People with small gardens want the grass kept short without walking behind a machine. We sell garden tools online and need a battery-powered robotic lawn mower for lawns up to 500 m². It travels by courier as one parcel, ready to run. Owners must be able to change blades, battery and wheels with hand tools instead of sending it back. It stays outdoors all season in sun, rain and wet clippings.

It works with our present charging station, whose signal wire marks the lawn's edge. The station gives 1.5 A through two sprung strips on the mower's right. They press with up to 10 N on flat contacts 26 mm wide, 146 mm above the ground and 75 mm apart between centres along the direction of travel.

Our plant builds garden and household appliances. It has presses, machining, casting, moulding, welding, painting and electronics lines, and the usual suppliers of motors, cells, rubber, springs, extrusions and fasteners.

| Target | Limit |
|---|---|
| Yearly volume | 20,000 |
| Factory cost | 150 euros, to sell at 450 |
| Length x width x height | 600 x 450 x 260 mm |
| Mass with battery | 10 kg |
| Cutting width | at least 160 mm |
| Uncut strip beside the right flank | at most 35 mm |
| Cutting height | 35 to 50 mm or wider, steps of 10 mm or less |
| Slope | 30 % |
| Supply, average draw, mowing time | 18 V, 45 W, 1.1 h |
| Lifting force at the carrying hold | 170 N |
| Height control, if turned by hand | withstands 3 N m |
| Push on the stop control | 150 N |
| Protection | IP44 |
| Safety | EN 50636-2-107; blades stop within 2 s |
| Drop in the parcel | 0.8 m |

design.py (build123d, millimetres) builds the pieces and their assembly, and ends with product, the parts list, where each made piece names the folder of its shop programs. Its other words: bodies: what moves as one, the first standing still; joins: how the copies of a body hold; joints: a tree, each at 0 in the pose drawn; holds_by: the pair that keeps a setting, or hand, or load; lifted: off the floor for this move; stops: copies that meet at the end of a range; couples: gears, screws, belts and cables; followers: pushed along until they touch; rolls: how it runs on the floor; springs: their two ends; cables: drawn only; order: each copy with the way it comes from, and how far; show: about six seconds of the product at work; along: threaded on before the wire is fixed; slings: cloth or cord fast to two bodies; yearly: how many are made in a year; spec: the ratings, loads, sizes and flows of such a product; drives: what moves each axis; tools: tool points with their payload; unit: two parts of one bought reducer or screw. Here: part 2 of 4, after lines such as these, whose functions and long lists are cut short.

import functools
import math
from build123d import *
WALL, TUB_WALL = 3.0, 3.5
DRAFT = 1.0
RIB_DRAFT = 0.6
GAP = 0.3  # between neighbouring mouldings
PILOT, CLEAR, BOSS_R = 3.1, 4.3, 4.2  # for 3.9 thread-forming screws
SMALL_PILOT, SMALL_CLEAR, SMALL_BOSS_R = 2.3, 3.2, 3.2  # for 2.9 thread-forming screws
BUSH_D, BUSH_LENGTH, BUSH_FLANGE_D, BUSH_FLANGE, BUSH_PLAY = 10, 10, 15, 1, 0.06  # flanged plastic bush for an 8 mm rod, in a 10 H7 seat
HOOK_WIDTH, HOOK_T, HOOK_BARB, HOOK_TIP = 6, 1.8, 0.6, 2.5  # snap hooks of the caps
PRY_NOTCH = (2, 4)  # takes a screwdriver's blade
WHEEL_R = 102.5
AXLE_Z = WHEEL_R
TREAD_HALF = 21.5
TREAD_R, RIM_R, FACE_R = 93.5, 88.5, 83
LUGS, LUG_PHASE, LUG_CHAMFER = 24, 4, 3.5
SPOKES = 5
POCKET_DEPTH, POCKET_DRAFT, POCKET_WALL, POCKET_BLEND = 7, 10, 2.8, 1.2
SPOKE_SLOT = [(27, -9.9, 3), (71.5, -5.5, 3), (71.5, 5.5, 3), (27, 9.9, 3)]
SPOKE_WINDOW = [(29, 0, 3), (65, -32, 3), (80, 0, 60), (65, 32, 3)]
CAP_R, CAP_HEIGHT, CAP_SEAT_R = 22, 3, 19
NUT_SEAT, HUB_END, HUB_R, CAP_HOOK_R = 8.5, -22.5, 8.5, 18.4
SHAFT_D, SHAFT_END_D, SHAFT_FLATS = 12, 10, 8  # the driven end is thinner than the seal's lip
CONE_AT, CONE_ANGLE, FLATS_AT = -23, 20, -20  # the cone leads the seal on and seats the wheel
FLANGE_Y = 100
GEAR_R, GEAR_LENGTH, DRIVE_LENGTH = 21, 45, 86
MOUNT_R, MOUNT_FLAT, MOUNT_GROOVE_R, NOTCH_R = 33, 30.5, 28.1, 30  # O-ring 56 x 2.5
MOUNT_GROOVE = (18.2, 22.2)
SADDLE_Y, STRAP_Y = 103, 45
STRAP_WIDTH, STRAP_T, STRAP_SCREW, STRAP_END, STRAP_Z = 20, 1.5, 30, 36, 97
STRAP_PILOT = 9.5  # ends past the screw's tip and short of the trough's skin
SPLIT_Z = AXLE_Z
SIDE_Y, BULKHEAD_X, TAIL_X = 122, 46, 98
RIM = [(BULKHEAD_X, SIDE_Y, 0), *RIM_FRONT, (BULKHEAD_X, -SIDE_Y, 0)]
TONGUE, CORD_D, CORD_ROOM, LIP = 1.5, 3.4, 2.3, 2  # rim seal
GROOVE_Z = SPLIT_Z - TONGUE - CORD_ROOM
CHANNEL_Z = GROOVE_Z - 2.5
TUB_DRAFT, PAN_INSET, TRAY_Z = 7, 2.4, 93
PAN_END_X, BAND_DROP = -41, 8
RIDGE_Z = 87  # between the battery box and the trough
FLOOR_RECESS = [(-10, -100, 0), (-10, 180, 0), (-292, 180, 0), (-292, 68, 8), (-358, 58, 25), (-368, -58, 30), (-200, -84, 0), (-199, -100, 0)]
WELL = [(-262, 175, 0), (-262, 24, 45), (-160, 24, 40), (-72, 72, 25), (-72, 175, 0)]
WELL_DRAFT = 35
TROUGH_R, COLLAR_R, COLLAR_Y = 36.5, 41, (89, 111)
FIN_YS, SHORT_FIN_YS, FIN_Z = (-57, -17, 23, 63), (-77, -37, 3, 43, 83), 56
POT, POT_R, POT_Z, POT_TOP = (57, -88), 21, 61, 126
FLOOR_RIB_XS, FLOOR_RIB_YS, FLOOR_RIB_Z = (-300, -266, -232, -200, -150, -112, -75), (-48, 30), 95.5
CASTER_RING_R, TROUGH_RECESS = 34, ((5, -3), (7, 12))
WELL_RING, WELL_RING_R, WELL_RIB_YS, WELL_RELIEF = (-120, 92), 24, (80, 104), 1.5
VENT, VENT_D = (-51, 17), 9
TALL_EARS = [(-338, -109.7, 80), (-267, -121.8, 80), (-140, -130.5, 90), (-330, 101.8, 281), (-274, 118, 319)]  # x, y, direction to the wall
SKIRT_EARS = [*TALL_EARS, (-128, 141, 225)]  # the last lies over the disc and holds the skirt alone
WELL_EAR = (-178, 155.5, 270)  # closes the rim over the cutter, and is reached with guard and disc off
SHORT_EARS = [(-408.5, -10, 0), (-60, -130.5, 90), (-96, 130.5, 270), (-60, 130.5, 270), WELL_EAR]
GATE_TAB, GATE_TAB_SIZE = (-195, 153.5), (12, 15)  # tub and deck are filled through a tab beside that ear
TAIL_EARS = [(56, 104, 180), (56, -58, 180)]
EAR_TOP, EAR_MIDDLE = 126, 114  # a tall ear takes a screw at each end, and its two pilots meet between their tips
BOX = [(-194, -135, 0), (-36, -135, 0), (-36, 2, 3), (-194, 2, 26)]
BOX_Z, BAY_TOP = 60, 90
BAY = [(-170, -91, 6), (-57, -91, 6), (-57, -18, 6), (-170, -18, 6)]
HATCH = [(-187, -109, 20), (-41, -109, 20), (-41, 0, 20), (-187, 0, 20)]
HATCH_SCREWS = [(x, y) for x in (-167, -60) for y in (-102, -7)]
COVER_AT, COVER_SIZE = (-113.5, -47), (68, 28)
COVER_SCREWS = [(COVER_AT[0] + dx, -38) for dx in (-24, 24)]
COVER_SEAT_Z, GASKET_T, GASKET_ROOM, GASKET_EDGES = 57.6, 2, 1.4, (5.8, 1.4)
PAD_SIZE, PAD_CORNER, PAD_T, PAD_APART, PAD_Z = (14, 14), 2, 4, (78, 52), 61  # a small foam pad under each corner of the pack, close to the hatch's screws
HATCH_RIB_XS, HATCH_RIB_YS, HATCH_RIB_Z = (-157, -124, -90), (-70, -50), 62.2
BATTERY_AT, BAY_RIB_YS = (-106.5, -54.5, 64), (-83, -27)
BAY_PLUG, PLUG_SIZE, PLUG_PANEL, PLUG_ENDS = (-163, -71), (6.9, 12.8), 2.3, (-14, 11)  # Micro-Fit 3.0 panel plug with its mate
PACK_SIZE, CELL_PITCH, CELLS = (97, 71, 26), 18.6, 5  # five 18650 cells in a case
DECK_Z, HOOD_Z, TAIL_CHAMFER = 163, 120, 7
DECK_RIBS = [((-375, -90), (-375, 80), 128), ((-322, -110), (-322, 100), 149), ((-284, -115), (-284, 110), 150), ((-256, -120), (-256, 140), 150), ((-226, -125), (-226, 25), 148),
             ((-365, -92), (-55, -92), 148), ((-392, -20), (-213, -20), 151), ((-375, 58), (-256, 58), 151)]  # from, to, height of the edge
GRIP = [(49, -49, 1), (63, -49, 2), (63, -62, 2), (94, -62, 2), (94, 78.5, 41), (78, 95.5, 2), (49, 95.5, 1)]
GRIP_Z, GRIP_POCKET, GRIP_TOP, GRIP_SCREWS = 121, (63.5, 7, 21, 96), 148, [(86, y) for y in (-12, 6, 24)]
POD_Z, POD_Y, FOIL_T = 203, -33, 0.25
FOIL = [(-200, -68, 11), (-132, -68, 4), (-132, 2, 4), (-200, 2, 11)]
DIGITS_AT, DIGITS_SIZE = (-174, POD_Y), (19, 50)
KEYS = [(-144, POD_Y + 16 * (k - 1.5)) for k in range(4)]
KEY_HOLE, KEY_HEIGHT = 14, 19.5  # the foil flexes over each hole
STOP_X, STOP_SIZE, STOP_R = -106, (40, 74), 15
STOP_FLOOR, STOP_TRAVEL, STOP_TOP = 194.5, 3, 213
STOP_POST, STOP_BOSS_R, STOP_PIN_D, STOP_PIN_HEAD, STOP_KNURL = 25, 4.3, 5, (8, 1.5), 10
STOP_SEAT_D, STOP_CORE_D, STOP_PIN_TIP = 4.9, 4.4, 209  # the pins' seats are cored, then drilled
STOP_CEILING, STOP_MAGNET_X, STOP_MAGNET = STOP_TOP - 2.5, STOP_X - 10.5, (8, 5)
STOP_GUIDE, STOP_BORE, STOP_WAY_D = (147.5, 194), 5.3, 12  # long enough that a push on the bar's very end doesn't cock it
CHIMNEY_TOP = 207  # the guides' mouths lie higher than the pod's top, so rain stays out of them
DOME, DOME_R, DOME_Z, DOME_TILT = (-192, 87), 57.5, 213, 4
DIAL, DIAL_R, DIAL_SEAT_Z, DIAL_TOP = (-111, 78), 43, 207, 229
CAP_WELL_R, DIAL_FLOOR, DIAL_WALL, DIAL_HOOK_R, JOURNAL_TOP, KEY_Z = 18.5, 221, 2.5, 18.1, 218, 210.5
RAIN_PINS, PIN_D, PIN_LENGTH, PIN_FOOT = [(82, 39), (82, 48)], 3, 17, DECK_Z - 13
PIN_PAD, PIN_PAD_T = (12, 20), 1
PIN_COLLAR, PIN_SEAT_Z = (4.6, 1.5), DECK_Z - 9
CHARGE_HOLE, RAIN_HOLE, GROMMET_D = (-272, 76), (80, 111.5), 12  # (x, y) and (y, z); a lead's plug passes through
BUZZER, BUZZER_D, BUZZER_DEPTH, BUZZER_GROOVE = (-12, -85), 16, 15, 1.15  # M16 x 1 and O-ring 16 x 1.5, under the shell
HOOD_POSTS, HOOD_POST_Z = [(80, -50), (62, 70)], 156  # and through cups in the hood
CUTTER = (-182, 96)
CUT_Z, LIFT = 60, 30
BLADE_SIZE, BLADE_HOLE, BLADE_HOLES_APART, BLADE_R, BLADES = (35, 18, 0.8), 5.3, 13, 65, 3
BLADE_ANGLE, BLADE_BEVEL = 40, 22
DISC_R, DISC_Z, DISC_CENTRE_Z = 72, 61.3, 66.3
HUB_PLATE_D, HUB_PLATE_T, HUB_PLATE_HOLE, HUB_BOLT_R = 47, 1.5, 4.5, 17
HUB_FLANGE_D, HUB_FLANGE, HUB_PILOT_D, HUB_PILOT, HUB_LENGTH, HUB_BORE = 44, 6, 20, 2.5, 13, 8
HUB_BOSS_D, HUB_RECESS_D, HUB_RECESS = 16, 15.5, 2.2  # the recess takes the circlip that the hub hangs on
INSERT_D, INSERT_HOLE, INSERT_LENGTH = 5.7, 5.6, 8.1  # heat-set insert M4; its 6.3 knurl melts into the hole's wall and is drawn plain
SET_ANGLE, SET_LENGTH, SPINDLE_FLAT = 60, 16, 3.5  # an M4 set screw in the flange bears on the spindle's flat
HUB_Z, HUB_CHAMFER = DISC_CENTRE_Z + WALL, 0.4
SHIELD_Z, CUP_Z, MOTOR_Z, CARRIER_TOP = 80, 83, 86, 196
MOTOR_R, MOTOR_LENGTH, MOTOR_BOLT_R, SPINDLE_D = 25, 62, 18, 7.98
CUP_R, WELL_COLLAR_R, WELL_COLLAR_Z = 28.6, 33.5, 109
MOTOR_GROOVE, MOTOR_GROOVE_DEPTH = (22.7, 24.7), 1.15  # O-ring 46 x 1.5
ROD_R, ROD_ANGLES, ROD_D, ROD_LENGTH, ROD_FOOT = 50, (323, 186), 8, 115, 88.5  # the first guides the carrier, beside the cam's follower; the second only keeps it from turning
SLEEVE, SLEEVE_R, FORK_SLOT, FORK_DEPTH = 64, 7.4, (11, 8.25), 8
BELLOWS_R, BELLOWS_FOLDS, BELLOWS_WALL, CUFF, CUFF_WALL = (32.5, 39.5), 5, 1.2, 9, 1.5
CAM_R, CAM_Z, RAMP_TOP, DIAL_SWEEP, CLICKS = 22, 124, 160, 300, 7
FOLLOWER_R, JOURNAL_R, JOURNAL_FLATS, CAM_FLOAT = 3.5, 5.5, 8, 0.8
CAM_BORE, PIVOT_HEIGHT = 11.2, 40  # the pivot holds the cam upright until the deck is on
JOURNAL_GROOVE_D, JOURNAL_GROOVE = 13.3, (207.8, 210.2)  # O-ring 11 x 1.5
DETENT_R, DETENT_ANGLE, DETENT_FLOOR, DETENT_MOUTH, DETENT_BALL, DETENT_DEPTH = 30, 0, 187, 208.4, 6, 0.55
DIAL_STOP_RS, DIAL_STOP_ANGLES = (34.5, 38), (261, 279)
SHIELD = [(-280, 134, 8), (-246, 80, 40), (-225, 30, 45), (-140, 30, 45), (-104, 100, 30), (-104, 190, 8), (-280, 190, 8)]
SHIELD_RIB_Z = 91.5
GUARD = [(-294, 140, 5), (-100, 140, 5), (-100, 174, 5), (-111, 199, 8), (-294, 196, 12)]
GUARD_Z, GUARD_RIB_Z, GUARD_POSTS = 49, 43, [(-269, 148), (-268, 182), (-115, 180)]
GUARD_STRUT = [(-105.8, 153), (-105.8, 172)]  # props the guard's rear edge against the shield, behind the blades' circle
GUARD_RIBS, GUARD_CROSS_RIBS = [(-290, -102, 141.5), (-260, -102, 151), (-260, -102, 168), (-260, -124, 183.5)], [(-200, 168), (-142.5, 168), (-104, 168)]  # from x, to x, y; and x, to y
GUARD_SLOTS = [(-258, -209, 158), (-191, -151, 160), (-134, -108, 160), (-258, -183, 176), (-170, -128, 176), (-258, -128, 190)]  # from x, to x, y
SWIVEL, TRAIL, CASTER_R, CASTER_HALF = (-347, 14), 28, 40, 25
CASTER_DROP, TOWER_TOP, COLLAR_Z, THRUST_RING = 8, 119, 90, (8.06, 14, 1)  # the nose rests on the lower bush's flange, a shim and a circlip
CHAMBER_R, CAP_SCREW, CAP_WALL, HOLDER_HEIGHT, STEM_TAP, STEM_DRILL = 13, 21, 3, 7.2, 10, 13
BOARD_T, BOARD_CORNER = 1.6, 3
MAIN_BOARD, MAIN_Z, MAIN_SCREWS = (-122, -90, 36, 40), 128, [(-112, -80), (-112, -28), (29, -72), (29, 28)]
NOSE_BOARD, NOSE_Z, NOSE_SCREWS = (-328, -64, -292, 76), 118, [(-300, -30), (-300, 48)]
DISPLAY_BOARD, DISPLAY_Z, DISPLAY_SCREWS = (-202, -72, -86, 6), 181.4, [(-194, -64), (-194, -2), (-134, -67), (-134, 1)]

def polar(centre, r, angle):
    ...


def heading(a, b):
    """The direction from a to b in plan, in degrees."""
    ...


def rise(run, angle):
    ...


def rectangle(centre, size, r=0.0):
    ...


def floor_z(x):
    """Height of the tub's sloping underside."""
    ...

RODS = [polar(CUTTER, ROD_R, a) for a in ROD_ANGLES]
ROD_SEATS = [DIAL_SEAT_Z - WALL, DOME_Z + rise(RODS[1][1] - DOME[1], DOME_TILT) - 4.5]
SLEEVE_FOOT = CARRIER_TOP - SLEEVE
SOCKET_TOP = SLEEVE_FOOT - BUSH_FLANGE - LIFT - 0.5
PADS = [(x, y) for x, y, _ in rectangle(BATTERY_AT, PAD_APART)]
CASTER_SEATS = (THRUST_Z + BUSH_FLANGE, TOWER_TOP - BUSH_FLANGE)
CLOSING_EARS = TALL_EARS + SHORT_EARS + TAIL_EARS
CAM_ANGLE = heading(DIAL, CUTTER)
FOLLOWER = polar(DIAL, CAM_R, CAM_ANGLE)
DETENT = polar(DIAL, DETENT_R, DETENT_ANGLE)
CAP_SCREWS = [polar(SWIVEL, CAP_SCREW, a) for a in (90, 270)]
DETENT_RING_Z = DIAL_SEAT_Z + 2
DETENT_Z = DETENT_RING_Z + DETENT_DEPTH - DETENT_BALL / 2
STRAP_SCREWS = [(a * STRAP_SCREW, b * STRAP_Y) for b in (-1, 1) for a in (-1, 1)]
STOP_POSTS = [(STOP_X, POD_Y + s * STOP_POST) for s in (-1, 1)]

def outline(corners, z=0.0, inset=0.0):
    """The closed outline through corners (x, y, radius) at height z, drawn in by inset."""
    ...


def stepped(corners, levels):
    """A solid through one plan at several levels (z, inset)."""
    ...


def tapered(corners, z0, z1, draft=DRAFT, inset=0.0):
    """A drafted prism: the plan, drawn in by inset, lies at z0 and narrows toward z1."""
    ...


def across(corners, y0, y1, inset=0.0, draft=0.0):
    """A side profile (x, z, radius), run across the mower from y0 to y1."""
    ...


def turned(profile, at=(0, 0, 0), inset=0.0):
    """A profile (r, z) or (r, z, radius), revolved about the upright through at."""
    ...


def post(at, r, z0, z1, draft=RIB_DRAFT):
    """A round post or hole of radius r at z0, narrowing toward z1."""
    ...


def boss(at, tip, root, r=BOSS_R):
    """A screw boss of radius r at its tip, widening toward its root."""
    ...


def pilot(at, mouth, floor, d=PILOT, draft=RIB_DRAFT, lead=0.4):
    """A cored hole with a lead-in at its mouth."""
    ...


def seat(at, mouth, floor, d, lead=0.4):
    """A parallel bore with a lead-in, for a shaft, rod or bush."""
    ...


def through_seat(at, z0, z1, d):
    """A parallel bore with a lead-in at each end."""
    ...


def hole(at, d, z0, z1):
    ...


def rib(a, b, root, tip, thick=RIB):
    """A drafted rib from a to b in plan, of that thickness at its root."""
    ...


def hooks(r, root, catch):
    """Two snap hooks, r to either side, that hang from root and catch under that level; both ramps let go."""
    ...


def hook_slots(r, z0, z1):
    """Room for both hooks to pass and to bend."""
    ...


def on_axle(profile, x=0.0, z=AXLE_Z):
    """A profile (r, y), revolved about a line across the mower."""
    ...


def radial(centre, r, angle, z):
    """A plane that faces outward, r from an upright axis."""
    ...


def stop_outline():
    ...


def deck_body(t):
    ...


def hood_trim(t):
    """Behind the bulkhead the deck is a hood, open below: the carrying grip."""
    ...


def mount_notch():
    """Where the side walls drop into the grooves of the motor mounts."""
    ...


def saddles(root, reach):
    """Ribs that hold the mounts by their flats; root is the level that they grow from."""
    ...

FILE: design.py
def ear_web(ear, root, tip):
    x, y, toward = ear
    return rib((x, y), polar((x, y), 10.3, toward), root, tip, 3)


def gate_tab(z):
    return tapered(rectangle(GATE_TAB, GATE_TAB_SIZE, 1), SPLIT_Z, z)


def rain_hole(reach):
    return Pos(BULKHEAD_X - 5, *RAIN_HOLE) * Rot(0, 90, 0) * hole((0, 0), GROMMET_D, 0, reach - BULKHEAD_X + 5)


def make_deck():
    with BuildPart() as room:
        add(deck_body(WALL))
        add(rib((BULKHEAD_X - WALL / 2, -140), (BULKHEAD_X - WALL / 2, 140), DECK_Z + 12, SPLIT_Z - TONGUE - 1, 4.4), mode=Mode.SUBTRACT)
        add(saddles(DECK_Z, 38), mode=Mode.SUBTRACT)
        add([boss(at, DISPLAY_Z + BOARD_T, POD_Z, SMALL_BOSS_R) for at in DISPLAY_SCREWS], mode=Mode.SUBTRACT)
        add([boss(at, CARRIER_TOP + BUSH_FLANGE + 1, DOME_Z + 2, ROD_D / 2 + 2.8) for at in RODS], mode=Mode.SUBTRACT)
        add([boss(at, PIN_SEAT_Z, DECK_Z, 3.5) for at in RAIN_PINS] + [boss(at, HOOD_POST_Z - WALL, DECK_Z, BOSS_R + 3) for at in HOOD_POSTS], mode=Mode.SUBTRACT)
        add(boss(DETENT, DETENT_FLOOR - 2.5, DIAL_SEAT_Z, DETENT_BALL / 2 + 2.5), mode=Mode.SUBTRACT)
        add([boss(ear, SPLIT_Z, DECK_Z + 12, BOSS_R + 0.3) for ear in TAIL_EARS] + [boss(at, GRIP_Z + WALL, DECK_Z, BOSS_R - 0.2) for at in GRIP_SCREWS], mode=Mode.SUBTRACT)
        add([rib((BULKHEAD_X - 2, y), (x - 2, y), DECK_Z + 12, SPLIT_Z + 1, 2.8) for x, y, _ in TAIL_EARS], mode=Mode.SUBTRACT)
        add([rib(a, b, DECK_Z, tip) for a, b, tip in DECK_RIBS], mode=Mode.SUBTRACT)
        # Ribs tie the grip's bosses to the hood and bear on its finger pocket
        add([rib((x, y), (TAIL_X, y), DECK_Z, GRIP_Z + WALL + 1, 2.4) for x, y in GRIP_SCREWS], mode=Mode.SUBTRACT)
        add([rib((BULKHEAD_X - 2, y), (x, y), DECK_Z, GRIP_TOP + 2.4) for x, y in GRIP_SCREWS], mode=Mode.SUBTRACT)
    with BuildPart() as deck:
        add(deck_body(0))
        add(room.part, mode=Mode.SUBTRACT)
        add([hood_trim(0), *mount_notch()], mode=Mode.SUBTRACT)
        for ears, top in ((SKIRT_EARS, EAR_TOP), (SHORT_EARS, SPLIT_Z + 12)):
            add([boss(ear, top, SPLIT_Z) for ear in ears] + [ear_web(ear, SPLIT_Z, top - 1) for ear in ears])
        add(gate_tab(SPLIT_Z + WALL))
        add([pilot(ear, SPLIT_Z, SPLIT_Z + 13) for ear in SHORT_EARS] + [pilot(ear, mouth, EAR_MIDDLE) for ear in SKIRT_EARS for mouth in (SPLIT_Z, EAR_TOP)], mode=Mode.SUBTRACT)
        add([pilot(ear, SPLIT_Z, SPLIT_Z + 14) for ear in TAIL_EARS] + [post(ear, 2.9, DECK_Z + 12, SPLIT_Z + 16.5) for ear in TAIL_EARS], mode=Mode.SUBTRACT)
        add([pilot(at, GRIP_Z + WALL, DECK_Z - 4) for at in GRIP_SCREWS], mode=Mode.SUBTRACT)
        # Under the dial: the journal's collar with its O-ring's seat, the detent's bore and the stop block
        block = [(*polar(DIAL, DIAL_STOP_RS[j], DIAL_STOP_ANGLES[k]), 0) for j, k in ((0, 0), (1, 0), (1, 1), (0, 1))]
        add([post(DIAL, JOURNAL_R + 3.5, DIAL_SEAT_Z, JOURNAL_GROOVE[1]), post(DETENT, DETENT_BALL / 2 + 2.2, DIAL_SEAT_Z, DETENT_MOUTH), tapered(block, DIAL_SEAT_Z, DIAL_SEAT_Z + 4, RIB_DRAFT)])
        add([seat(DIAL, DIAL_SEAT_Z - WALL, DIAL_SEAT_Z + 4, 2 * JOURNAL_R + GAP, 1), seat(DIAL, *JOURNAL_GROOVE[::-1], JOURNAL_GROOVE_D), post(DETENT, DETENT_BALL / 2 + 0.13, DETENT_MOUTH, DETENT_FLOOR)], mode=Mode.SUBTRACT)
        add([seat(at, CARRIER_TOP + BUSH_FLANGE + 1, z, ROD_D + 0.1, 1.5) for at, z in zip(RODS, ROD_SEATS)], mode=Mode.SUBTRACT)
        # In the pod: the foil's recess, the display's window, keys, and the stop button's guide tubes and spring seat
        add([post(at, r, STOP_FLOOR - 1, end) for at in STOP_POSTS for r, end in ((STOP_BORE / 2 + 2.6, STOP_GUIDE[0]), (STOP_BOSS_R + 2.5, CHIMNEY_TOP))])
        add([tapered(FOIL, POD_Z - FOIL_T, POD_Z + 1, 0, -0.2), tapered(rectangle(DIGITS_AT, DIGITS_SIZE, 1), POD_Z - 4, POD_Z, 0, -0.5)], mode=Mode.SUBTRACT)
        add([hole(at, KEY_HOLE, POD_Z - 4, POD_Z) for at in KEYS] + [boss(at, STOP_GUIDE[1], CHIMNEY_TOP + 1, STOP_BOSS_R + 0.4) for at in STOP_POSTS], mode=Mode.SUBTRACT)
        add([through_seat(at, *STOP_GUIDE, STOP_BORE) for at in STOP_POSTS], mode=Mode.SUBTRACT)
        add(post((STOP_X, POD_Y), 2.2, STOP_FLOOR, STOP_FLOOR + 3))
        add([pilot(at, DISPLAY_Z + BOARD_T, POD_Z - WALL - 0.5, SMALL_PILOT) for at in DISPLAY_SCREWS], mode=Mode.SUBTRACT)
        add([boss(at, HOOD_POST_Z, DECK_Z + 1, BOSS_R + 0.5) for at in HOOD_POSTS] + [hole(at, CLEAR, HOOD_POST_Z - WALL - 1, DECK_Z) for at in HOOD_POSTS], mode=Mode.SUBTRACT)
        add(tapered(rectangle([(a + b) / 2 for a, b in zip(*RAIN_PINS)], PIN_PAD, 5), DECK_Z, DECK_Z + PIN_PAD_T, 20))
        add([seat(at, PIN_SEAT_Z, DECK_Z + 3, PIN_D - 0.1) for at in RAIN_PINS], mode=Mode.SUBTRACT)
        add([hole(CHARGE_HOLE, GROMMET_D, DECK_Z - 4, DECK_Z + 1), hole(BUZZER, BUZZER_D + 0.2, DECK_Z - 4, DECK_Z + 1), rain_hole(BULKHEAD_X + 2)], mode=Mode.SUBTRACT)
    return deck.part


# The tub


def pan_underside(t):
    """All that lies under the pan: its sloping floor, the band round the caster, the battery box and the cutter's well."""
    def under(drop):
        z = lambda x: floor_z(x) + t - drop
        return across([(-430, 20, 0), (-430, z(-430), 0), (PAN_END_X - t, z(PAN_END_X - t), 0), (PAN_END_X + 3 - t, TRAY_Z + t, 0), (90, TRAY_Z + t, 0), (90, 20, 0)], -200, 200)

    recess = stepped(FLOOR_RECESS, [(45, -t - 10), (100, -t + 6)])
    box = tapered(BOX, BOX_Z + t, TRAY_Z + TUB_WALL + 1, -10, t)
    well = stepped(WELL, [(TRAY_Z + t, -0.5 * t), (55, -0.5 * t - rise(TRAY_Z + t - 55, WELL_DRAFT))])
    bay = tapered(BAY, BOX_Z - 10, BAY_TOP + t, DRAFT, -t - 0.2)
    band = (under(0) & tapered(rectangle((-320, 0), (280, 380)), 10, 110, 0)).cut(under(BAND_DROP), recess)
    return under(0).cut(band).cut(box).fuse(well).fuse(bay).clean()


@functools.cache
def tub_body(t):
    top, inset = SPLIT_Z - 2 + t, PAN_INSET + t
    pan = stepped(RIM, [(top, inset - 0.15), (CHANNEL_Z + 0.5, inset), (50, inset + rise(CHANNEL_Z - 50, TUB_DRAFT))]).cut(pan_underside(t))
    r, big, (y0, y1), end = TROUGH_R - t, COLLAR_R - t, COLLAR_Y, SIDE_Y - t - 0.1
    half = [(r, y0 + t), (big, y0 + t + 1), (big, y1 - t - 1), (r, y1 - t), (r, end - 0.6), (0, end)]
    trough = on_axle([*half, *((a, -b) for a, b in half[::-1])]) & tapered(rectangle((0, 0), (100, 300)), 50, top, 0)
    return pan.fuse(trough).clean()


def fin(y, end):
    """A fin under the trough, tapering downward."""
    profile = [(12, 68, 0), (end - 1, FIN_Z + (BULKHEAD_X - end) / 2, 1), (end, CHANNEL_Z + 0.3, 0), (25, CHANNEL_Z + 0.3, 0)]
    return across(profile, y - 3, y + 3) & rib((0, y), (60, y), CHANNEL_Z + 1, 50, 3)


def pot_body(t):
    """The pot at the left of the tail: round below the rim, flat against the bulkhead above it."""
    r, widest = POT_R + 0.4 - t, CHANNEL_Z
    cone = turned([(0, POT_Z - t), (POT_R - 2.5 if t else POT_R, POT_Z - t), (r - 0.3 * bool(t), widest), (r - rise(POT_TOP - widest, 3), POT_TOP - t), (0, POT_TOP - t)], POT)
    return cone.cut(tapered(rectangle((BULKHEAD_X + 1.2 + t - 20, POT[1]), (40, 60)), widest - t, POT_TOP + 1, -DRAFT))

def make_tub():
    floor = floor_z(SWIVEL[0])
    with BuildPart() as room:
        add(tub_body(TUB_WALL))
        add(tapered(rectangle((-31, -43), (12, 90)), RIDGE_Z, SPLIT_Z, -DRAFT))
        add([tapered(rectangle((-36, side * sum(COLLAR_Y) / 2), (16, 14)), TRAY_Z - 1.2, SPLIT_Z, -DRAFT) for side in (-1, 1)])
        add(saddles(60, 39), mode=Mode.SUBTRACT)
        motors = on_axle([(0, -60), (GEAR_R, -60), (GEAR_R, 60), (0, 60)])
        add([rib((-36, side * STRAP_Y), (36, side * STRAP_Y), 60, STRAP_Z - 3, 2.8).cut(motors) for side in (-1, 1)], mode=Mode.SUBTRACT)
        add([boss(at, STRAP_Z, 70) for at in STRAP_SCREWS], mode=Mode.SUBTRACT)
        add([rib((x, -130), (x, 150), BOX_Z, FLOOR_RIB_Z, 2.6) for x in FLOOR_RIB_XS], mode=Mode.SUBTRACT)
        add([rib((FLOOR_RIB_XS[0], y), (BOX[1][0], y), BOX_Z, FLOOR_RIB_Z, 2.6) for y in FLOOR_RIB_YS], mode=Mode.SUBTRACT)
        add([boss(at, BOX_Z + 16, BOX_Z) for at in HATCH_SCREWS] + [boss(SWIVEL, floor + 2, BOX_Z, CHAMBER_R + 2.9)], mode=Mode.SUBTRACT)
    with BuildPart() as tub:
        add(tub_body(0))
        add([fin(y, BULKHEAD_X - 1.5) for y in FIN_YS] + [fin(y, 29) for y in SHORT_FIN_YS])
        add(pot_body(0))
        add(pot_body(WALL), mode=Mode.SUBTRACT)
        # The ribbed boss round the caster's stem
        add(turned([(18.4, floor + 2.5), (21.6, floor + 2.5), (21, floor - 4), (19, floor - 4)], SWIVEL))
        for angle in range(-120, 121, 30):
            tip = polar(SWIVEL, 42, angle)
            add(Plane((*SWIVEL, 0), x_dir=polar((0, 0), 1, angle)) * across([(20, floor - 3.8, 0), (42, floor_z(tip[0]) - 0.8, 0), (42, floor_z(tip[0]) + 1, 0), (20, floor + 1.5, 0)], -1, 1))
        slope = [(x, floor_z(x) + dz, 0) for x, dz in ((-400, 1), (-400, -2), (-300, -2), (-300, 1))]
        add(across(slope, -50, 70) & turned([(CASTER_RING_R + r, z) for r, z in ((-0.8, 80), (0.8, 80), (1.1, 96), (-1.1, 96))], SWIVEL))
        # A half ring and two ribs on the well's ceiling, behind the disc and clear of the shield's ribs
        behind = tapered(rectangle(polar(WELL_RING, WELL_RING_R, 0), (2 * WELL_RING_R, 3 * WELL_RING_R)), TRAY_Z + 2, TRAY_Z - 2 * WELL_RELIEF)
        add(turned([(WELL_RING_R + r, TRAY_Z + z) for r, z in ((-0.9, -WELL_RELIEF), (0.9, -WELL_RELIEF), (1, 1), (-1, 1))], WELL_RING) & behind)
        add([rib((WELL_RING[0] + math.sqrt(WELL_RING_R**2 - (y - WELL_RING[1]) ** 2), y), (WELL[-1][0] + 2, y), TRAY_Z + 1, TRAY_Z - WELL_RELIEF, 2) for y in WELL_RIB_YS])
        add(tapered(rectangle(*TROUGH_RECESS, 1), 60, AXLE_Z - TROUGH_R + 1.4), mode=Mode.SUBTRACT)
        # The rim: a channel for the cord, and ears for the deck's screws
        add(tapered(RIM, SPLIT_Z, CHANNEL_Z, DRAFT, -0.4 - LIP))
        add(room.part, mode=Mode.SUBTRACT)
        add([tapered([(*polar(polar(ear, run, ear[2]), side, ear[2] + 90), r) for run, side, r in ((-5.5, -5.5, 5), (-5.5, 5.5, 5), (8, 7, 0), (8, -7, 0))], SPLIT_Z, SPLIT_Z - 4) for ear in CLOSING_EARS])
        add(gate_tab(SPLIT_Z - TUB_WALL))
        add(tapered(RIM, GROOVE_Z, SPLIT_Z + 1, -DRAFT, -0.4).cut(tapered(RIM, GROOVE_Z - 1, SPLIT_Z + 2, DRAFT, WALL + 0.4)), mode=Mode.SUBTRACT)
        add([*mount_notch(), *(hole(ear, CLEAR, SPLIT_Z - 5, SPLIT_Z + 1) for ear in CLOSING_EARS)], mode=Mode.SUBTRACT)
        add([tapered(rectangle((0, side * (FLANGE_Y + MOUNT_GROOVE[0])), (2 * MOUNT_R + 0.8, 2)), GROOVE_Z, SPLIT_Z + 1, 0) for side in (-1, 1)], mode=Mode.SUBTRACT)
        # Over the well: the bellows' collar, the rods' sockets and the cam's pivot
        ceiling = TRAY_Z + TUB_WALL - 1
        add([boss(CUTTER, WELL_COLLAR_Z, ceiling, WELL_COLLAR_R - 0.2), boss(DIAL, CAM_Z, ceiling, 8.5), post(DIAL, CAM_BORE / 2 - 0.12, CAM_Z, CAM_Z + PIVOT_HEIGHT)])
        add([boss(at, end, ceiling - 1, ROD_D / 2 + 2.8) for at in RODS for end in (SOCKET_TOP, ROD_FOOT - 2.5)])
        add([post(CUTTER, WELL_COLLAR_R - 2.3, TRAY_Z - 1, WELL_COLLAR_Z + 1), post(DIAL, 6.2, TRAY_Z - 1, CAM_Z - WALL), post(DIAL, 3, CAM_Z - WALL, CAM_Z + PIVOT_HEIGHT - 2.5)], mode=Mode.SUBTRACT)
        add([seat(at, SOCKET_TOP, ROD_FOOT, ROD_D - 0.05) for at in RODS], mode=Mode.SUBTRACT)
        # The caster's tower in its chamber
        add(turned([(CHAMBER_R - 0.3, floor + 1.5), (CHAMBER_R + 2.8, floor + 1.5), (CHAMBER_R + 2.3, TOWER_TOP), (CHAMBER_R + 0.1, TOWER_TOP)], SWIVEL))
        add([boss(SWIVEL, CASTER_SEATS[1], floor + 1.5, BUSH_FLANGE_D / 2), boss(SWIVEL, CASTER_SEATS[0] + WALL, floor + 1.5, 10.5), *(boss(at, TOWER_TOP, floor + 1.5, SMALL_BOSS_R) for at in CAP_SCREWS)])
        add([boss(SWIVEL, CASTER_SEATS[0], floor - 3, BUSH_FLANGE_D / 2 + 0.5), through_seat(SWIVEL, *CASTER_SEATS, BUSH_D)], mode=Mode.SUBTRACT)
        add([pilot(at, TOWER_TOP, floor + 4, SMALL_PILOT) for at in CAP_SCREWS], mode=Mode.SUBTRACT)
        # Posts for the boards, and a rest under the main board's free corner
        feet = [(at, MAIN_Z, BAY_TOP + 2 if at[0] < 0 else 74) for at in MAIN_SCREWS] + [(at, NOSE_Z, floor_z(at[0]) + 1.5) for at in NOSE_SCREWS]
        outside = on_axle([(TROUGH_R - 1, -80), (50, -80), (50, 80), (TROUGH_R - 1, 80)]) & tapered(rectangle((25, 0), (50, 200)), 50, SPLIT_Z - 4, 0)
        add([boss(at, top, foot, 3.7).cut(outside) for at, top, foot in feet])
        add([pilot(at, top, top - 14 if at[0] > 0 else max(foot + 2, top - 34)) for at, top, foot in feet], mode=Mode.SUBTRACT)
        add([post(at, 2.4, 70, MAIN_Z - 16.5) for at in MAIN_SCREWS if at[0] > 0] + [pilot(at, STRAP_Z, STRAP_Z - STRAP_PILOT) for at in STRAP_SCREWS], mode=Mode.SUBTRACT)
        rest = FLOOR_RIB_XS[-2], FLOOR_RIB_YS[-1]
        add([rib(polar(rest, 6, a), polar(rest, -6, a), FLOOR_RIB_Z - 0.5, MAIN_Z, 1.9) for a in (0, 90)])
        # The battery bay: ribs ahead of the pack, the cut-out for its plug, and the hatch's pilot holes
        add([rib((BAY[0][0] - 1, y), (BATTERY_AT[0] - PACK_SIZE[0] / 2 - 0.1, y), BAY_TOP + 1, BOX_Z + 6) for y in BAY_RIB_YS])
        add([tapered(rectangle(BAY_PLUG, PLUG_SIZE), BAY_TOP - 1, BAY_TOP + 5, 0, -0.1), tapered(rectangle(BAY_PLUG, PLUG_SIZE, 0.5), BAY_TOP + PLUG_PANEL, BAY_TOP + 5, 0, -2)], mode=Mode.SUBTRACT)
        add([hole(VENT, VENT_D, 60, 72), *(pilot(at, BOX_Z, BOX_Z + 13.5) for at in HATCH_SCREWS)], mode=Mode.SUBTRACT)
    return tub.part


# Hatch and covers


def make_hatch():
    under = BOX_Z - WALL
    with BuildPart() as hatch:
        add(tapered(HATCH, BOX_Z, under, 2))
        add(tapered(HATCH, under, under - 1.2, 30, 11))
        add([boss(at, under - 1, under + 0.5, 5.5) for at in HATCH_SCREWS])
        add(tapered(BAY, BOX_Z - 1, BOX_Z + 3.5, DRAFT, 0.5).cut(tapered(BAY, BOX_Z + 5, BOX_Z - 1, DRAFT, 2), tapered(rectangle((BAY[0][0], BATTERY_AT[1]), (20, 50)), BOX_Z - 1, BOX_Z + 5, 0)))
        add(tapered(BAY, BOX_Z - 1.2, BOX_Z + 1, 0, 2.2), mode=Mode.SUBTRACT)
        add(tapered(BAY, BOX_Z - GASKET_ROOM, BOX_Z + 1, 0, -6.6).cut(tapered(BAY, BOX_Z - 2, BOX_Z + 2, 0, -0.6)), mode=Mode.SUBTRACT)
        add(tapered(rectangle(COVER_AT, COVER_SIZE, 3), under - 2, COVER_SEAT_Z, 0, -0.2), mode=Mode.SUBTRACT)
        add([tapered(rectangle((COVER_AT[0] + side * (COVER_SIZE[0] / 2 + 1), COVER_AT[1]), (4, 9)), under - 2, under - 0.2, 0) for side in (-1, 1)], mode=Mode.SUBTRACT)
        add([boss(at, BOX_Z + 3.7, BOX_Z - 1.5, 2.6) for at in COVER_SCREWS])
        add([tapered(rectangle(at, PAD_SIZE, PAD_CORNER), PAD_Z, BOX_Z - 1.3, 0) for at in PADS])
        (x0, y0, _), _, (x1, y1, _), _ = BAY
        add([rib((x, y0 + 1.2), (x, y1 - 1.2), BOX_Z - 1.5, HATCH_RIB_Z + 1, 1.8) for x in HATCH_RIB_XS])
        add([rib((HATCH_RIB_XS[0], y), (x1 - 1.2, y), BOX_Z - 1.5, HATCH_RIB_Z, 1.8) for y in HATCH_RIB_YS])
        add([hole(at, CLEAR, under - 2, BOX_Z + 1) for at in HATCH_SCREWS] + [pilot(at, COVER_SEAT_Z, BOX_Z + 2.9, 1.75) for at in COVER_SCREWS], mode=Mode.SUBTRACT)
    return hatch.part


def make_service_cover():
    with BuildPart() as cover:
        with BuildSketch(Plane.XY.offset(COVER_SEAT_Z)):
            with Locations(COVER_AT):
                RectangleRounded(*COVER_SIZE, 3)
        extrude(amount=-1.8, taper=DRAFT)
        with Locations([(*at, COVER_SEAT_Z) for at in COVER_SCREWS]):
            Hole(1.25)
    return cover.part


def make_hatch_gasket():
    with BuildPart() as gasket:
        with BuildSketch():
            add(Face(outline(BAY, 0, -GASKET_EDGES[0])))
            add(Face(outline(BAY, 0, -GASKET_EDGES[1])), mode=Mode.SUBTRACT)
        extrude(amount=GASKET_T)
    return gasket.part


def make_battery_pad():
    with BuildPart() as pad:
        with BuildSketch():
            RectangleRounded(*PAD_SIZE, PAD_CORNER)
        extrude(amount=PAD_T)
    return pad.part


def make_pot_cap():
    with BuildPart() as cap:
        add(turned([(0, -2.5), (POT_R - 0.3, -2.5, 1), (POT_R - 0.2, 0), (POT_R - 2.6, 0), (POT_R - 2.66, 6), (POT_R - 3, 7), (POT_R - 4.2, 7), (POT_R - 4.4, 0), (0, 0)]))
        add(turned([(16.6, -3), (17.6, -3), (17.4, -2), (16.8, -2)]), mode=Mode.SUBTRACT)
    return cap.part


def grip_pocket(t):
    x, y, *size = GRIP_POCKET
    return stepped(rectangle((x, y), size, 8), [(GRIP_Z - 1 + t, -t), (GRIP_TOP - 3 + 0.4 * t, 1.5 - t), (GRIP_TOP + t, 4.5 - 0.4 * t)])


def grip_blister(t):
    """The trough that covers the rain sensor's grommet."""
    plan = rectangle((BULKHEAD_X + 8, RAIN_HOLE[0]), (40, 28), 11)
    return stepped(plan, [(GRIP_Z + 1 + t, t), (111 + 0.2 * t, 0.5 + t), (105.5 + 0.6 * t, 3.2 + 0.8 * t), (102 + t, 9 + 0.3 * t)])


def make_grip():
    with BuildPart() as grip:
        add(tapered(GRIP, GRIP_Z, GRIP_Z + WALL, DRAFT, 0.4))
        add([grip_pocket(2.4), grip_blister(0) & tapered(GRIP, GRIP_Z + 1, 95, DRAFT, 0.4)])
        add([grip_pocket(0), grip_blister(2.4), *(hole(at, CLEAR, GRIP_Z - 1, GRIP_Z + WALL + 1) for at in GRIP_SCREWS)], mode=Mode.SUBTRACT)
    return grip.part


# Controls


def make_foil():
    with BuildPart() as foil:
        with BuildSketch():
            add(Face(outline(FOIL)))
        extrude(amount=FOIL_T)
    return foil.part


def make_stop_button():
    skirt_z, ceiling, (magnet_d, magnet_h) = STOP_FLOOR + STOP_TRAVEL, STOP_CEILING, STOP_MAGNET
    with BuildPart() as button:
        add(stepped(stop_outline(), [(skirt_z, 0), (STOP_TOP - 3, 0.3), (STOP_TOP, 4)]))
        add(stepped(stop_outline(), [(skirt_z - 1, 2.2), (STOP_TOP - 4.2, 2.5), (ceiling, 4.6)]), mode=Mode.SUBTRACT)
        add([boss(at, skirt_z, ceiling + 1, STOP_BOSS_R) for at in STOP_POSTS])
        add([boss((STOP_X, POD_Y), ceiling - 3, ceiling + 1, 2.1), boss((STOP_MAGNET_X, POD_Y), skirt_z, ceiling + 1, magnet_d / 2 + 1.6)])
        add([seat(at, skirt_z, STOP_PIN_TIP, STOP_SEAT_D) for at in STOP_POSTS] + [post(at, STOP_CORE_D / 2, skirt_z, ceiling) for at in STOP_POSTS], mode=Mode.SUBTRACT)
        add([pilot((STOP_MAGNET_X, POD_Y), skirt_z, skirt_z + magnet_h, magnet_d + 0.15), post((STOP_MAGNET_X, POD_Y), magnet_d / 2 - 0.8, skirt_z, ceiling)], mode=Mode.SUBTRACT)
    return button.part


def stop_pin_profile():
    """The pin's outline (r, z); its head lies under z = 0."""
    r, length, (head_d, head) = STOP_PIN_D / 2, STOP_PIN_TIP - STOP_GUIDE[0], STOP_PIN_HEAD
    return [(0, -head), (head_d / 2 - 0.3, -head), (head_d / 2, 0.3 - head), (head_d / 2, 0), (r, 0), (r, length - 0.6), (r - 0.4, length), (0, length)]


def make_stop_pin():
    """Guides the stop button and holds it captive; the knurl at its tip is drawn plain."""
    return round_part(*stop_pin_profile())


def journal_flats(play=0.0):
    """The end of the cam's journal, between two flats."""
    return post((0, 0), JOURNAL_R - 0.1 + play, KEY_Z, JOURNAL_TOP) & tapered(rectangle((0, 0), (JOURNAL_FLATS + 2 * play, 20)), KEY_Z, JOURNAL_TOP, RIB_DRAFT)


def dial_body(t):
    foot, step = DIAL_SEAT_Z + 1 - t, DIAL_SEAT_Z + 8.5 - t
    return turned([(0, foot), (DIAL_R - t, foot), (DIAL_R - 0.4 - t, step - 1, 1), (36.5 - 0.7 * t, step + 1), (27 - 0.7 * t, DIAL_TOP - t), (CAP_WELL_R + t + 0.2, DIAL_TOP - t),
                   (CAP_WELL_R + t, DIAL_FLOOR - t), (0, DIAL_FLOOR - t)])


def make_dial():
    ring_z = DETENT_RING_Z
    clicks = [DETENT_ANGLE - k * DIAL_SWEEP / (CLICKS - 1) for k in range(CLICKS)]
    with BuildPart() as room:
        add(dial_body(DIAL_WALL))
        add(turned([(DETENT_R - 1.7, ring_z), (DETENT_R + 1.7, ring_z), (DETENT_R + 1.9, DIAL_TOP), (DETENT_R - 1.9, DIAL_TOP)]), mode=Mode.SUBTRACT)
        add(boss((0, 0), KEY_Z + 0.3, DIAL_FLOOR, JOURNAL_R + 2.4), mode=Mode.SUBTRACT)
        for angle, side in ((DIAL_STOP_ANGLES[1], 1), (DIAL_STOP_ANGLES[0] - DIAL_SWEEP, -1)):
            add(Rot(0, 0, angle) * tapered(rectangle((DETENT_R + 7, side * 1.2), (13, 2.4)), ring_z, DIAL_TOP, -RIB_DRAFT), mode=Mode.SUBTRACT)
    with BuildPart() as dial:
        add(dial_body(0))
        for angle in (k * 360 / SPOKES + s * 12 for k in range(SPOKES) for s in (-1, 1)):
            grip = across([(25, 215, 0), (DIAL_R - 0.7, 214, 0), (DIAL_R - 1.4, 222, 1), (26, DIAL_TOP - 0.4, 0)], -4, 4) & rib((20, 0), (46, 0), 213, 230, 4.4)
            add(Rot(0, 0, angle) * grip)
        add(room.part, mode=Mode.SUBTRACT)
        add([Rot(0, 0, CAM_ANGLE) * journal_flats(0.05), hole((0, 0), CLEAR, JOURNAL_TOP, DIAL_TOP)], mode=Mode.SUBTRACT)
        add(hook_slots(DIAL_HOOK_R, DIAL_FLOOR - DIAL_WALL - 1, DIAL_FLOOR + 1), mode=Mode.SUBTRACT)
        for angle in clicks:
            add(Pos(*polar((0, 0), DETENT_R, angle), DETENT_Z) * Rot(0, 0, angle) * Rot(0, 90, 0) * hole((0, 0), DETENT_BALL + 0.04, -2.5, 2.5), mode=Mode.SUBTRACT)
            add(Rot(0, 0, angle + 180) * tapered(rectangle((22, 0), (4, 1)), DIAL_TOP - 0.4, DIAL_TOP + 1, 0), mode=Mode.SUBTRACT)
    return dial.part


def make_dial_cap():
    with BuildPart() as cap:
        add(turned([(0, DIAL_TOP + 0.6), (CAP_WELL_R + 0.05, DIAL_TOP), (CAP_WELL_R - 0.15, DIAL_FLOOR + 0.5), (CAP_WELL_R - 0.6, DIAL_FLOOR), (CAP_WELL_R - 1.7, DIAL_FLOOR), (CAP_WELL_R - 1.9, DIAL_TOP - 2), (0, DIAL_TOP - 1.4)]))
        add([tapered(rectangle((0, side * DIAL_HOOK_R), (HOOK_WIDTH + 3, 8)), DIAL_FLOOR - 1, DIAL_TOP - 2) for side in (-1, 1)], mode=Mode.SUBTRACT)
        add(tapered(rectangle((-CAP_WELL_R, 0), PRY_NOTCH), DIAL_FLOOR - 1, DIAL_TOP + 1, 0), mode=Mode.SUBTRACT)
        add(hooks(DIAL_HOOK_R, DIAL_TOP - 1.5, DIAL_FLOOR - DIAL_WALL))
    return cap.part


def ramp_z(angle):
    """Height of the cam's edge, that many degrees on from the highest setting."""
    return RAMP_TOP - angle * LIFT / DIAL_SWEEP


def make_height_cam():
    floor, shoulder, first, last = CAM_Z + WALL, DIAL_SEAT_Z - WALL - CAM_FLOAT, -12, DIAL_SWEEP + 12
    with BuildPart() as cam:
        add(turned([(CAM_R - 1.8, floor), (CAM_R + 1.8, floor), (CAM_R + 1.4, floor + 36), (CAM_R - 1.4, floor + 36)]))
        steps = [first + k * (last - first) / 27 for k in range(28)]
        sections = [Wire.make_polygon([(*polar((0, 0), r, -a), z) for r, z in ((CAM_R - 4, ramp_z(a)), (CAM_R + 4, ramp_z(a)), (CAM_R + 4, 170), (CAM_R - 4, 170))]) for a in steps]
        add(Solid.make_loft(sections), mode=Mode.SUBTRACT)
        gap = [(0, 0, 0), (*polar((0, 0), 40, -last + 1), 0), (*polar((0, 0), 40, -first - 1), 0)]
        add(tapered(gap, floor, 170, -RIB_DRAFT), mode=Mode.SUBTRACT)
        add(turned([(0, CAM_Z), (CAM_R + 1.85, CAM_Z), (CAM_R + 1.8, floor), (8.6, floor), (7.8, shoulder), (JOURNAL_R, shoulder), (JOURNAL_R - 0.07, KEY_Z), (0, KEY_Z)]))
        add(journal_flats())
        add(turned([(JOURNAL_R - 1.1, JOURNAL_TOP), (JOURNAL_R + 0.9, JOURNAL_TOP - 2), (JOURNAL_R + 0.9, JOURNAL_TOP)]), mode=Mode.SUBTRACT)
        add([pilot((0, 0), CAM_Z, shoulder - WALL, CAM_BORE), pilot((0, 0), JOURNAL_TOP, shoulder - 1)], mode=Mode.SUBTRACT)
    return cam.part


# Cutter


def cup_r(z):
    return CUP_R + rise(z - CUP_Z, RIB_DRAFT)


def make_carrier():
    plate = CARRIER_TOP - WALL
    tip = RAMP_TOP + FOLLOWER_R * math.hypot(1, math.degrees(LIFT / DIAL_SWEEP) / CAM_R) + 0.02
    guide, fork = RODS
    slot, at_fork = rectangle((0, 0), FORK_SLOT, FORK_SLOT[1] / 2 - 0.1), Location((*fork, 0), (0, 0, heading(guide, fork)))
    with BuildPart() as carrier:
        with BuildSketch(Plane.XY.offset(plate)):
            with Locations(CUTTER):
                Circle(cup_r(plate) + 4)
            for at, r in ((FOLLOWER, 6), (guide, SLEEVE_R + 1), (fork, FORK_SLOT[0] / 2 + 2.8)):
                toward = heading(CUTTER, at)
                with Locations(at):
                    Circle(r)
                Polygon(polar(CUTTER, 32, toward - 35), polar(at, r, toward - 80), polar(at, r, toward + 80), polar(CUTTER, 32, toward + 35), align=None)
            Polygon(CUTTER, polar(guide, 3, ROD_ANGLES[0]), polar(FOLLOWER, 3, ROD_ANGLES[0]), align=None)
        extrude(amount=WALL)
        add([boss(CUTTER, CUP_Z, plate, CUP_R), boss(guide, SLEEVE_FOOT, plate, SLEEVE_R), at_fork * tapered(slot, plate, CARRIER_TOP - FORK_DEPTH, RIB_DRAFT, -2.5)])
        # Webs lead the follower's lift straight to the sleeve, and tie both to the cup
        add(rib(guide, FOLLOWER, plate, tip + 6, 2.6))
        webs = [(polar(guide, 6, ROD_ANGLES[0] + 90 * side), ROD_ANGLES[0] + 22 * side) for side in (-1, 1)] + [(FOLLOWER, heading(CUTTER, FOLLOWER) + 22)]
        add([rib(at, polar(CUTTER, cup_r(plate) + 2.4, angle), plate, plate - CUFF + 2, 2.6) for at, angle in webs])
        add(turned([(0, tip - FOLLOWER_R), (FOLLOWER_R, tip - FOLLOWER_R, FOLLOWER_R - 0.01), (FOLLOWER_R, tip + 0.2), (FOLLOWER_R + 0.5, plate), (0, plate)], FOLLOWER))
        # The bellows' upper cuff is squeezed between the cup and this ring
        add(turned([(cup_r(plate) + r, plate - z) for r, z in ((1.25, 0), (3.4, 0), (3.3, CUFF - 2), (1.7, CUFF - 2), (1.33, CUFF - 2.8))], CUTTER))
        add([boss(CUTTER, MOTOR_Z, CARRIER_TOP + 1, MOTOR_R + 0.5), post(FOLLOWER, 1.6, CARRIER_TOP + 1, tip + 1)], mode=Mode.SUBTRACT)
        add([through_seat(guide, SLEEVE_FOOT, CARRIER_TOP, BUSH_D), seat(CUTTER, MOTOR_Z, CUP_Z - 1, 20.2)], mode=Mode.SUBTRACT)
        add(at_fork * tapered(slot, CARRIER_TOP + 1, CARRIER_TOP - FORK_DEPTH - 1, -RIB_DRAFT), mode=Mode.SUBTRACT)
        add(turned(rectangle((sum(MOTOR_GROOVE) / 2, MOTOR_Z), (MOTOR_GROOVE[1] - MOTOR_GROOVE[0], 2 * MOTOR_GROOVE_DEPTH)), CUTTER), mode=Mode.SUBTRACT)
        add([hole(polar(CUTTER, MOTOR_BOLT_R, a), 4.5, CUP_Z - 1, MOTOR_Z + 1) for a in range(0, 360, 60)], mode=Mode.SUBTRACT)
    return carrier.part


def bellows_line():
    """The inside of the bellows (r, z), from the tub's collar up to the carrier's plate."""
    low, high = WELL_COLLAR_Z + 1, CARRIER_TOP - WALL - CUFF - 1
    pitch = (high - low) / BELLOWS_FOLDS
    folds = [(BELLOWS_R[k % 2] - 0.5 * (k % 2), low + k * pitch / 2) for k in range(1, 2 * BELLOWS_FOLDS)]
    return [(WELL_COLLAR_R - 0.3, low - CUFF - 1), (WELL_COLLAR_R - 0.3, low), *folds, (cup_r(high) - 0.1, high), (cup_r(high) - 0.1, high + CUFF + 0.5)]


def make_bellows():
    line = bellows_line()
    walls = [CUFF_WALL] * 2 + [BELLOWS_WALL] * (len(line) - 4) + [CUFF_WALL] * 2
    with BuildPart() as bellows:
        with BuildSketch(Plane.XZ):
            Polygon(*((r + wall, z) for (r, z), wall in zip(line, walls)), *line[::-1], align=None)
        revolve(axis=Axis.Z)
    return bellows.part


def make_shield():
    top = SHIELD_Z + WALL
    with BuildPart() as shield:
        add(tapered(SHIELD, SHIELD_Z, top))
        add(turned([(CUP_R + GAP, top), (CUP_R + 3, top), (CUP_R + 2.85, SHIELD_RIB_Z), (CUP_R + 0.55, SHIELD_RIB_Z)], CUTTER))
        add(turned([(25.5, SHIELD_Z), (28, SHIELD_Z), (27.8, HUB_Z + HUB_FLANGE), (25.7, HUB_Z + HUB_FLANGE)], CUTTER))
        add([boss(at, SHIELD_RIB_Z, top) for at in GUARD_POSTS])
        # Ribs run from the cup's ring to the guard's posts and strut, and from one of these to the next
        feet = [*GUARD_POSTS, (GUARD_STRUT[0][0] - 1, GUARD_STRUT[0][1])]
        spokes = [(polar(CUTTER, CUP_R + 1.8, heading(CUTTER, at) + turn), at) for at, turn in zip(feet, (60, -15, 15, -60))]
        spokes += [(polar(CUTTER, CUP_R + 1.8, heading(CUTTER, at)), at) for at in (feet[0], feet[3])]
        add([rib(a, b, top, SHIELD_RIB_Z, 2.4) for a, b in (*spokes, *zip(feet, feet[1:]))])
        add([pilot(at, SHIELD_Z, top + 10) for at in GUARD_POSTS] + [hole(CUTTER, 20, SHIELD_Z - 1, top + 1)], mode=Mode.SUBTRACT)
        add([hole(ear, 13, SHIELD_Z - 1, top + 1) for ear in (TALL_EARS[-1], WELL_EAR)], mode=Mode.SUBTRACT)  # these let a driver through to the housing's screws
        add([hole(polar(CUTTER, MOTOR_BOLT_R, a), 8.6 if a % 120 else 4.5, SHIELD_Z - 1, top + 1) for a in range(0, 360, 60)], mode=Mode.SUBTRACT)
    return shield.part


def guard_posts(t):
    return [post(at, 7.4 - t, GUARD_Z - t, SHIELD_Z - t) for at in GUARD_POSTS]


def make_guard():
    with BuildPart() as guard:
        add(tapered(GUARD, GUARD_Z, GUARD_Z + WALL))
        add([rib((x0, y), (x1, y), GUARD_Z, GUARD_RIB_Z, 2.6) for x0, x1, y in GUARD_RIBS])
        add([rib((x, GUARD_RIBS[0][2]), (x, y), GUARD_Z, GUARD_RIB_Z, 2.6) for x, y in GUARD_CROSS_RIBS])
        add([rib((-280, 194.7), (-122, 197), GUARD_Z + WALL, CUT_Z + 8, 2.6), rib(*GUARD_STRUT, GUARD_Z + WALL, SHIELD_Z, 2.8)])
        add(guard_posts(0))
        add(guard_posts(2.3), mode=Mode.SUBTRACT)
        with BuildSketch(Plane.XY.offset(GUARD_Z - 4)):
            for x0, x1, y in GUARD_SLOTS:
                with Locations(((x0 + x1) / 2, y)):
                    SlotOverall(x1 - x0, 6)
        extrude(amount=4 + WALL, mode=Mode.SUBTRACT)
        add([hole(at, CLEAR, SHIELD_Z - 4, SHIELD_Z + 1) for at in GUARD_POSTS], mode=Mode.SUBTRACT)
    return guard.part


def disc_line(t):
    """The disc's underside (r, z), raised by t: a recess for the hub plate, a shallow cone and a flat rim."""
    return [(0, DISC_CENTRE_Z + t), (25 + 0.5 * t, DISC_CENTRE_Z + t), (27.5 + 0.5 * t, DISC_Z + 0.8 + t), (55, DISC_Z + t), (DISC_R, DISC_Z + t)]

def make_disc():
    with BuildPart() as disc:
        with BuildSketch(Plane.XZ):
            Polygon(*disc_line(0), (DISC_R - 0.2, DISC_Z + 7), (DISC_R - 2.2, DISC_Z + 7), (DISC_R - 2.4, DISC_Z + WALL), *disc_line(WALL)[-2::-1], align=None)
            Polygon((30, DISC_Z + WALL), (32.5, DISC_Z + WALL), (32.2, SHIELD_Z - 2), (30.3, SHIELD_Z - 2), align=None)
        revolve(axis=Axis.Z)
        with PolarLocations(0, BLADES):
            add(boss((BLADE_R, 0), DISC_Z + INSERT_LENGTH + 3, DISC_Z + 1, 6.2))
        with PolarLocations(0, 2 * BLADES, 30):
            add(rib((31, 0), (DISC_R - 1, 0), DISC_Z + 2, DISC_Z + 6.5, 2))
        with PolarLocations(0, BLADES):
            add([seat((BLADE_R, 0), DISC_Z, DISC_Z + INSERT_LENGTH + 1, INSERT_HOLE), hole((BLADE_R, 0), 4.4, DISC_Z, SHIELD_Z), hole((HUB_BOLT_R, 0), 4.5, DISC_Z, HUB_Z + 1)], mode=Mode.SUBTRACT)
        add(hole((0, 0), HUB_PILOT_D + 0.2, DISC_Z, HUB_Z + 1), mode=Mode.SUBTRACT)
    return disc.part


def make_hub():
    """On the spindle; z = 0 is the face that the disc lies on."""
    r, p, b, c = HUB_FLANGE_D / 2, HUB_PILOT_D / 2, HUB_BOSS_D / 2, HUB_CHAMFER
    with BuildPart() as hub:
        with BuildSketch(Plane.XZ):
            Polygon((0, -HUB_PILOT), (p - c, -HUB_PILOT), (p, c - HUB_PILOT), (p, 0), (r - c, 0), (r, c), (r, HUB_FLANGE - c), (r - c, HUB_FLANGE),
                    (b, HUB_FLANGE), (b, HUB_LENGTH - c), (b - c, HUB_LENGTH), (0, HUB_LENGTH), align=None)
        revolve(axis=Axis.Z)
        with Locations((0, 0, HUB_LENGTH)):
            CounterSinkHole(HUB_BORE / 2, HUB_BORE / 2 + c, counter_sink_angle=90)
        with Locations(up((0, 0), -HUB_PILOT)):
            Hole(HUB_RECESS_D / 2, HUB_RECESS)
        with Locations((0, 0, HUB_FLANGE)), PolarLocations(HUB_BOLT_R, BLADES):
            Hole(2)
        with Locations(radial((0, 0), r, SET_ANGLE, HUB_FLANGE / 2)):
            Hole(2, r)
    return hub.part


def make_hub_plate():
    with BuildPart() as plate:
        with BuildSketch():
            Circle(HUB_PLATE_D / 2)
            with PolarLocations(HUB_BOLT_R, BLADES):
                Circle(HUB_PLATE_HOLE / 2, mode=Mode.SUBTRACT)
        extrude(amount=HUB_PLATE_T)
    return plate.part


def make_blade():
    length, width, thick = BLADE_SIZE
    with BuildPart() as blade:
        with BuildSketch():
            Rectangle(length, width)
            with GridLocations(BLADE_HOLES_APART, 0, 2, 1):
                Circle(BLADE_HOLE / 2, mode=Mode.SUBTRACT)
        extrude(amount=thick)
        with BuildSketch(Plane.YZ):
            for side in (-1, 1):
                Polygon((side * width / 2, 0), (side * width / 2, thick), (side * (width / 2 - thick / math.tan(math.radians(BLADE_BEVEL))), thick), align=None)
        extrude(amount=length, both=True, mode=Mode.SUBTRACT)
    return blade.part


# Drive wheels and mounts


def rim_r(z):
    return RIM_R - rise(z + TREAD_HALF - WALL, RIB_DRAFT)


def spoke_pockets(t):
    floor = TREAD_HALF - POCKET_DEPTH - t
    shapes = [stepped(plan, [(TREAD_HALF + 0.5 - 1.2 * t, -t - 0.1 + rise(1.2 * t, POCKET_DRAFT)), (floor, -t + rise(POCKET_DEPTH + t, POCKET_DRAFT))]) for plan in (SPOKE_SLOT, SPOKE_WINDOW)]
    shapes = [shape.fillet(POCKET_BLEND + t / 2, shape.edges().group_by(Axis.Z)[0]) for shape in shapes]
    return [Rot(0, 0, (k + half / 2) * 360 / SPOKES) * shape for k in range(SPOKES) for half, shape in enumerate(shapes)]


def cap_seat(t):
    return post((0, 0), CAP_SEAT_R + t, TREAD_HALF + 0.5 - t, NUT_SEAT - t)


def wheel_body(t):
    inner, step = WALL - TREAD_HALF - t, TREAD_HALF - WALL - t
    return turned([(0, inner), (rim_r(inner) - t, inner), (rim_r(step) - t, step), (FACE_R + 0.05 - t, step), (FACE_R - t, TREAD_HALF - t), (0, TREAD_HALF - t)])


def shaft_end(end, play=0.0):
    """The shaft from its cone to end, along the wheel's axis: a cone down to the thinner end, which has two flats."""
    r = (SHAFT_END_D + play) / 2
    neck = CONE_AT + (SHAFT_D / 2 - r) / rise(1, CONE_ANGLE)
    flats = [tapered(rectangle((side * (SHAFT_FLATS + play + 4) / 2, 0), (4, 20)), FLATS_AT + 3 * play, end + 1, 0) for side in (-1, 1)]
    return turned([(0, CONE_AT), (SHAFT_D / 2, CONE_AT), (r, neck), (r, end), (0, end)]).cut(*flats)


def tyre_keys():
    return [Rot(0, 0, 30 * k) * tapered(rectangle((RIM_R - 0.2, 0), (2.4, 3)), WALL - TREAD_HALF, 12, RIB_DRAFT) for k in range(12)]


@functools.cache
def make_wheel():
    with BuildPart() as room:
        add(wheel_body(WALL))
        add([*spoke_pockets(POCKET_WALL), cap_seat(WALL)], mode=Mode.SUBTRACT)
        add([rib(polar((0, 0), HUB_R - 2, a), polar((0, 0), RIM_R, a), TREAD_HALF - 1, WALL - TREAD_HALF, 2.5) for a in range(0, 360, 36)], mode=Mode.SUBTRACT)
    with BuildPart() as wheel:
        add([wheel_body(0), *tyre_keys()])
        add(room.part, mode=Mode.SUBTRACT)
        add(boss((0, 0), HUB_END, NUT_SEAT - 1, HUB_R - 0.4))
        add([*spoke_pockets(0), cap_seat(0), shaft_end(NUT_SEAT + 1, 0.1)], mode=Mode.SUBTRACT)
        add(hook_slots(CAP_HOOK_R, NUT_SEAT - WALL - 1, NUT_SEAT + 1), mode=Mode.SUBTRACT)
    return wheel.part


def tyre_ring():
    crown, lip = TREAD_R + 0.4, RIM_R - WALL
    return turned([(lip, -TREAD_HALF), (TREAD_R, -TREAD_HALF), (crown, 0), (TREAD_R, TREAD_HALF), (FACE_R, TREAD_HALF), (FACE_R + 0.05, TREAD_HALF - WALL),
                   (rim_r(TREAD_HALF - WALL), TREAD_HALF - WALL), (RIM_R, WALL - TREAD_HALF), (lip + 0.05, WALL - TREAD_HALF)])


def lug(side):
    """One paddle of the tread, from the middle out to that side, with a gusset at its inner end."""
    def section(z, tip, half, taper=2.4):
        return outline([(TREAD_R - 1.5, -half - 0.5, 0), (tip, taper - half, 0), (tip, half - taper, 0), (TREAD_R - 1.5, half + 0.5, 0)], side * z)

    paddle = Solid.make_loft([section(0, WHEEL_R, 3.9), section(TREAD_HALF - LUG_CHAMFER, WHEEL_R - 0.3, 3.6), section(TREAD_HALF, TREAD_R + 1, 3.4, 0.8)], ruled=True)
    gusset = tapered([(TREAD_R - 1.5, -8.5, 0), (WHEEL_R - 0.4, -0.5, 0), (WHEEL_R - 0.4, 0.5, 0), (TREAD_R - 1.5, 8.5, 0)], 0, side * 3, 3)
    return paddle.fuse(gusset)


def make_tyre():
    with BuildPart() as tyre:
        add(tyre_ring())
        for side, phase in ((1, LUG_PHASE), (-1, LUG_PHASE - 180 / LUGS)):
            with PolarLocations(0, LUGS, phase):
                add(lug(side))
        add(tyre_keys(), mode=Mode.SUBTRACT)
    return tyre.part


def make_wheel_cover():
    r, z = RIM_R - WALL - 0.25, WALL - TREAD_HALF
    with BuildPart() as cover:
        add(turned([(HUB_R + 0.6, -TREAD_HALF), (r - 0.1, -TREAD_HALF), (r, z), (HUB_R - 0.2, z), (HUB_R - 0.2, z - 2.2)]))
        add(turned([(MOUNT_R + 4, -TREAD_HALF), (MOUNT_R + 6.5, -TREAD_HALF), (MOUNT_R + 6.3, -TREAD_HALF - 3.5), (MOUNT_R + 4.2, -TREAD_HALF - 3.5)]))
    return cover.part


def make_wheel_cap():
    r, foot = CAP_SEAT_R - 0.12, -8
    with BuildPart() as cap:
        add(turned([(0, CAP_HEIGHT), (CAP_R - 2, CAP_HEIGHT, 1), (CAP_R, 0.5), (CAP_R, 0), (r, 0), (r - rise(-foot - 0.6, RIB_DRAFT), foot + 0.6), (r - 0.7, foot), (r - 1.9, foot), (r - 2.1, 1), (0, 1)]))
        add(tapered(rectangle((1 - CAP_R, 0), PRY_NOTCH), -1, 0.8, 0), mode=Mode.SUBTRACT)
        add(hooks(CAP_HOOK_R, 1.5, NUT_SEAT - WALL - TREAD_HALF))
    return cap.part


def mount_profile():
    """The mount's outside (r, z) from the gearbox to its outer flange."""
    g0, g1 = MOUNT_GROOVE
    return [(MOUNT_FLAT - 0.1, 0), (MOUNT_FLAT - 0.1, 1), (MOUNT_R, 1), (MOUNT_R, 5), (MOUNT_FLAT - 0.1, 5), (MOUNT_FLAT - 0.1, g0 - 2.5), (MOUNT_R, g0 - 2.5), (MOUNT_R, g0),
            (MOUNT_GROOVE_R, g0), (MOUNT_GROOVE_R, g1), (MOUNT_R + 1.5, g1)]
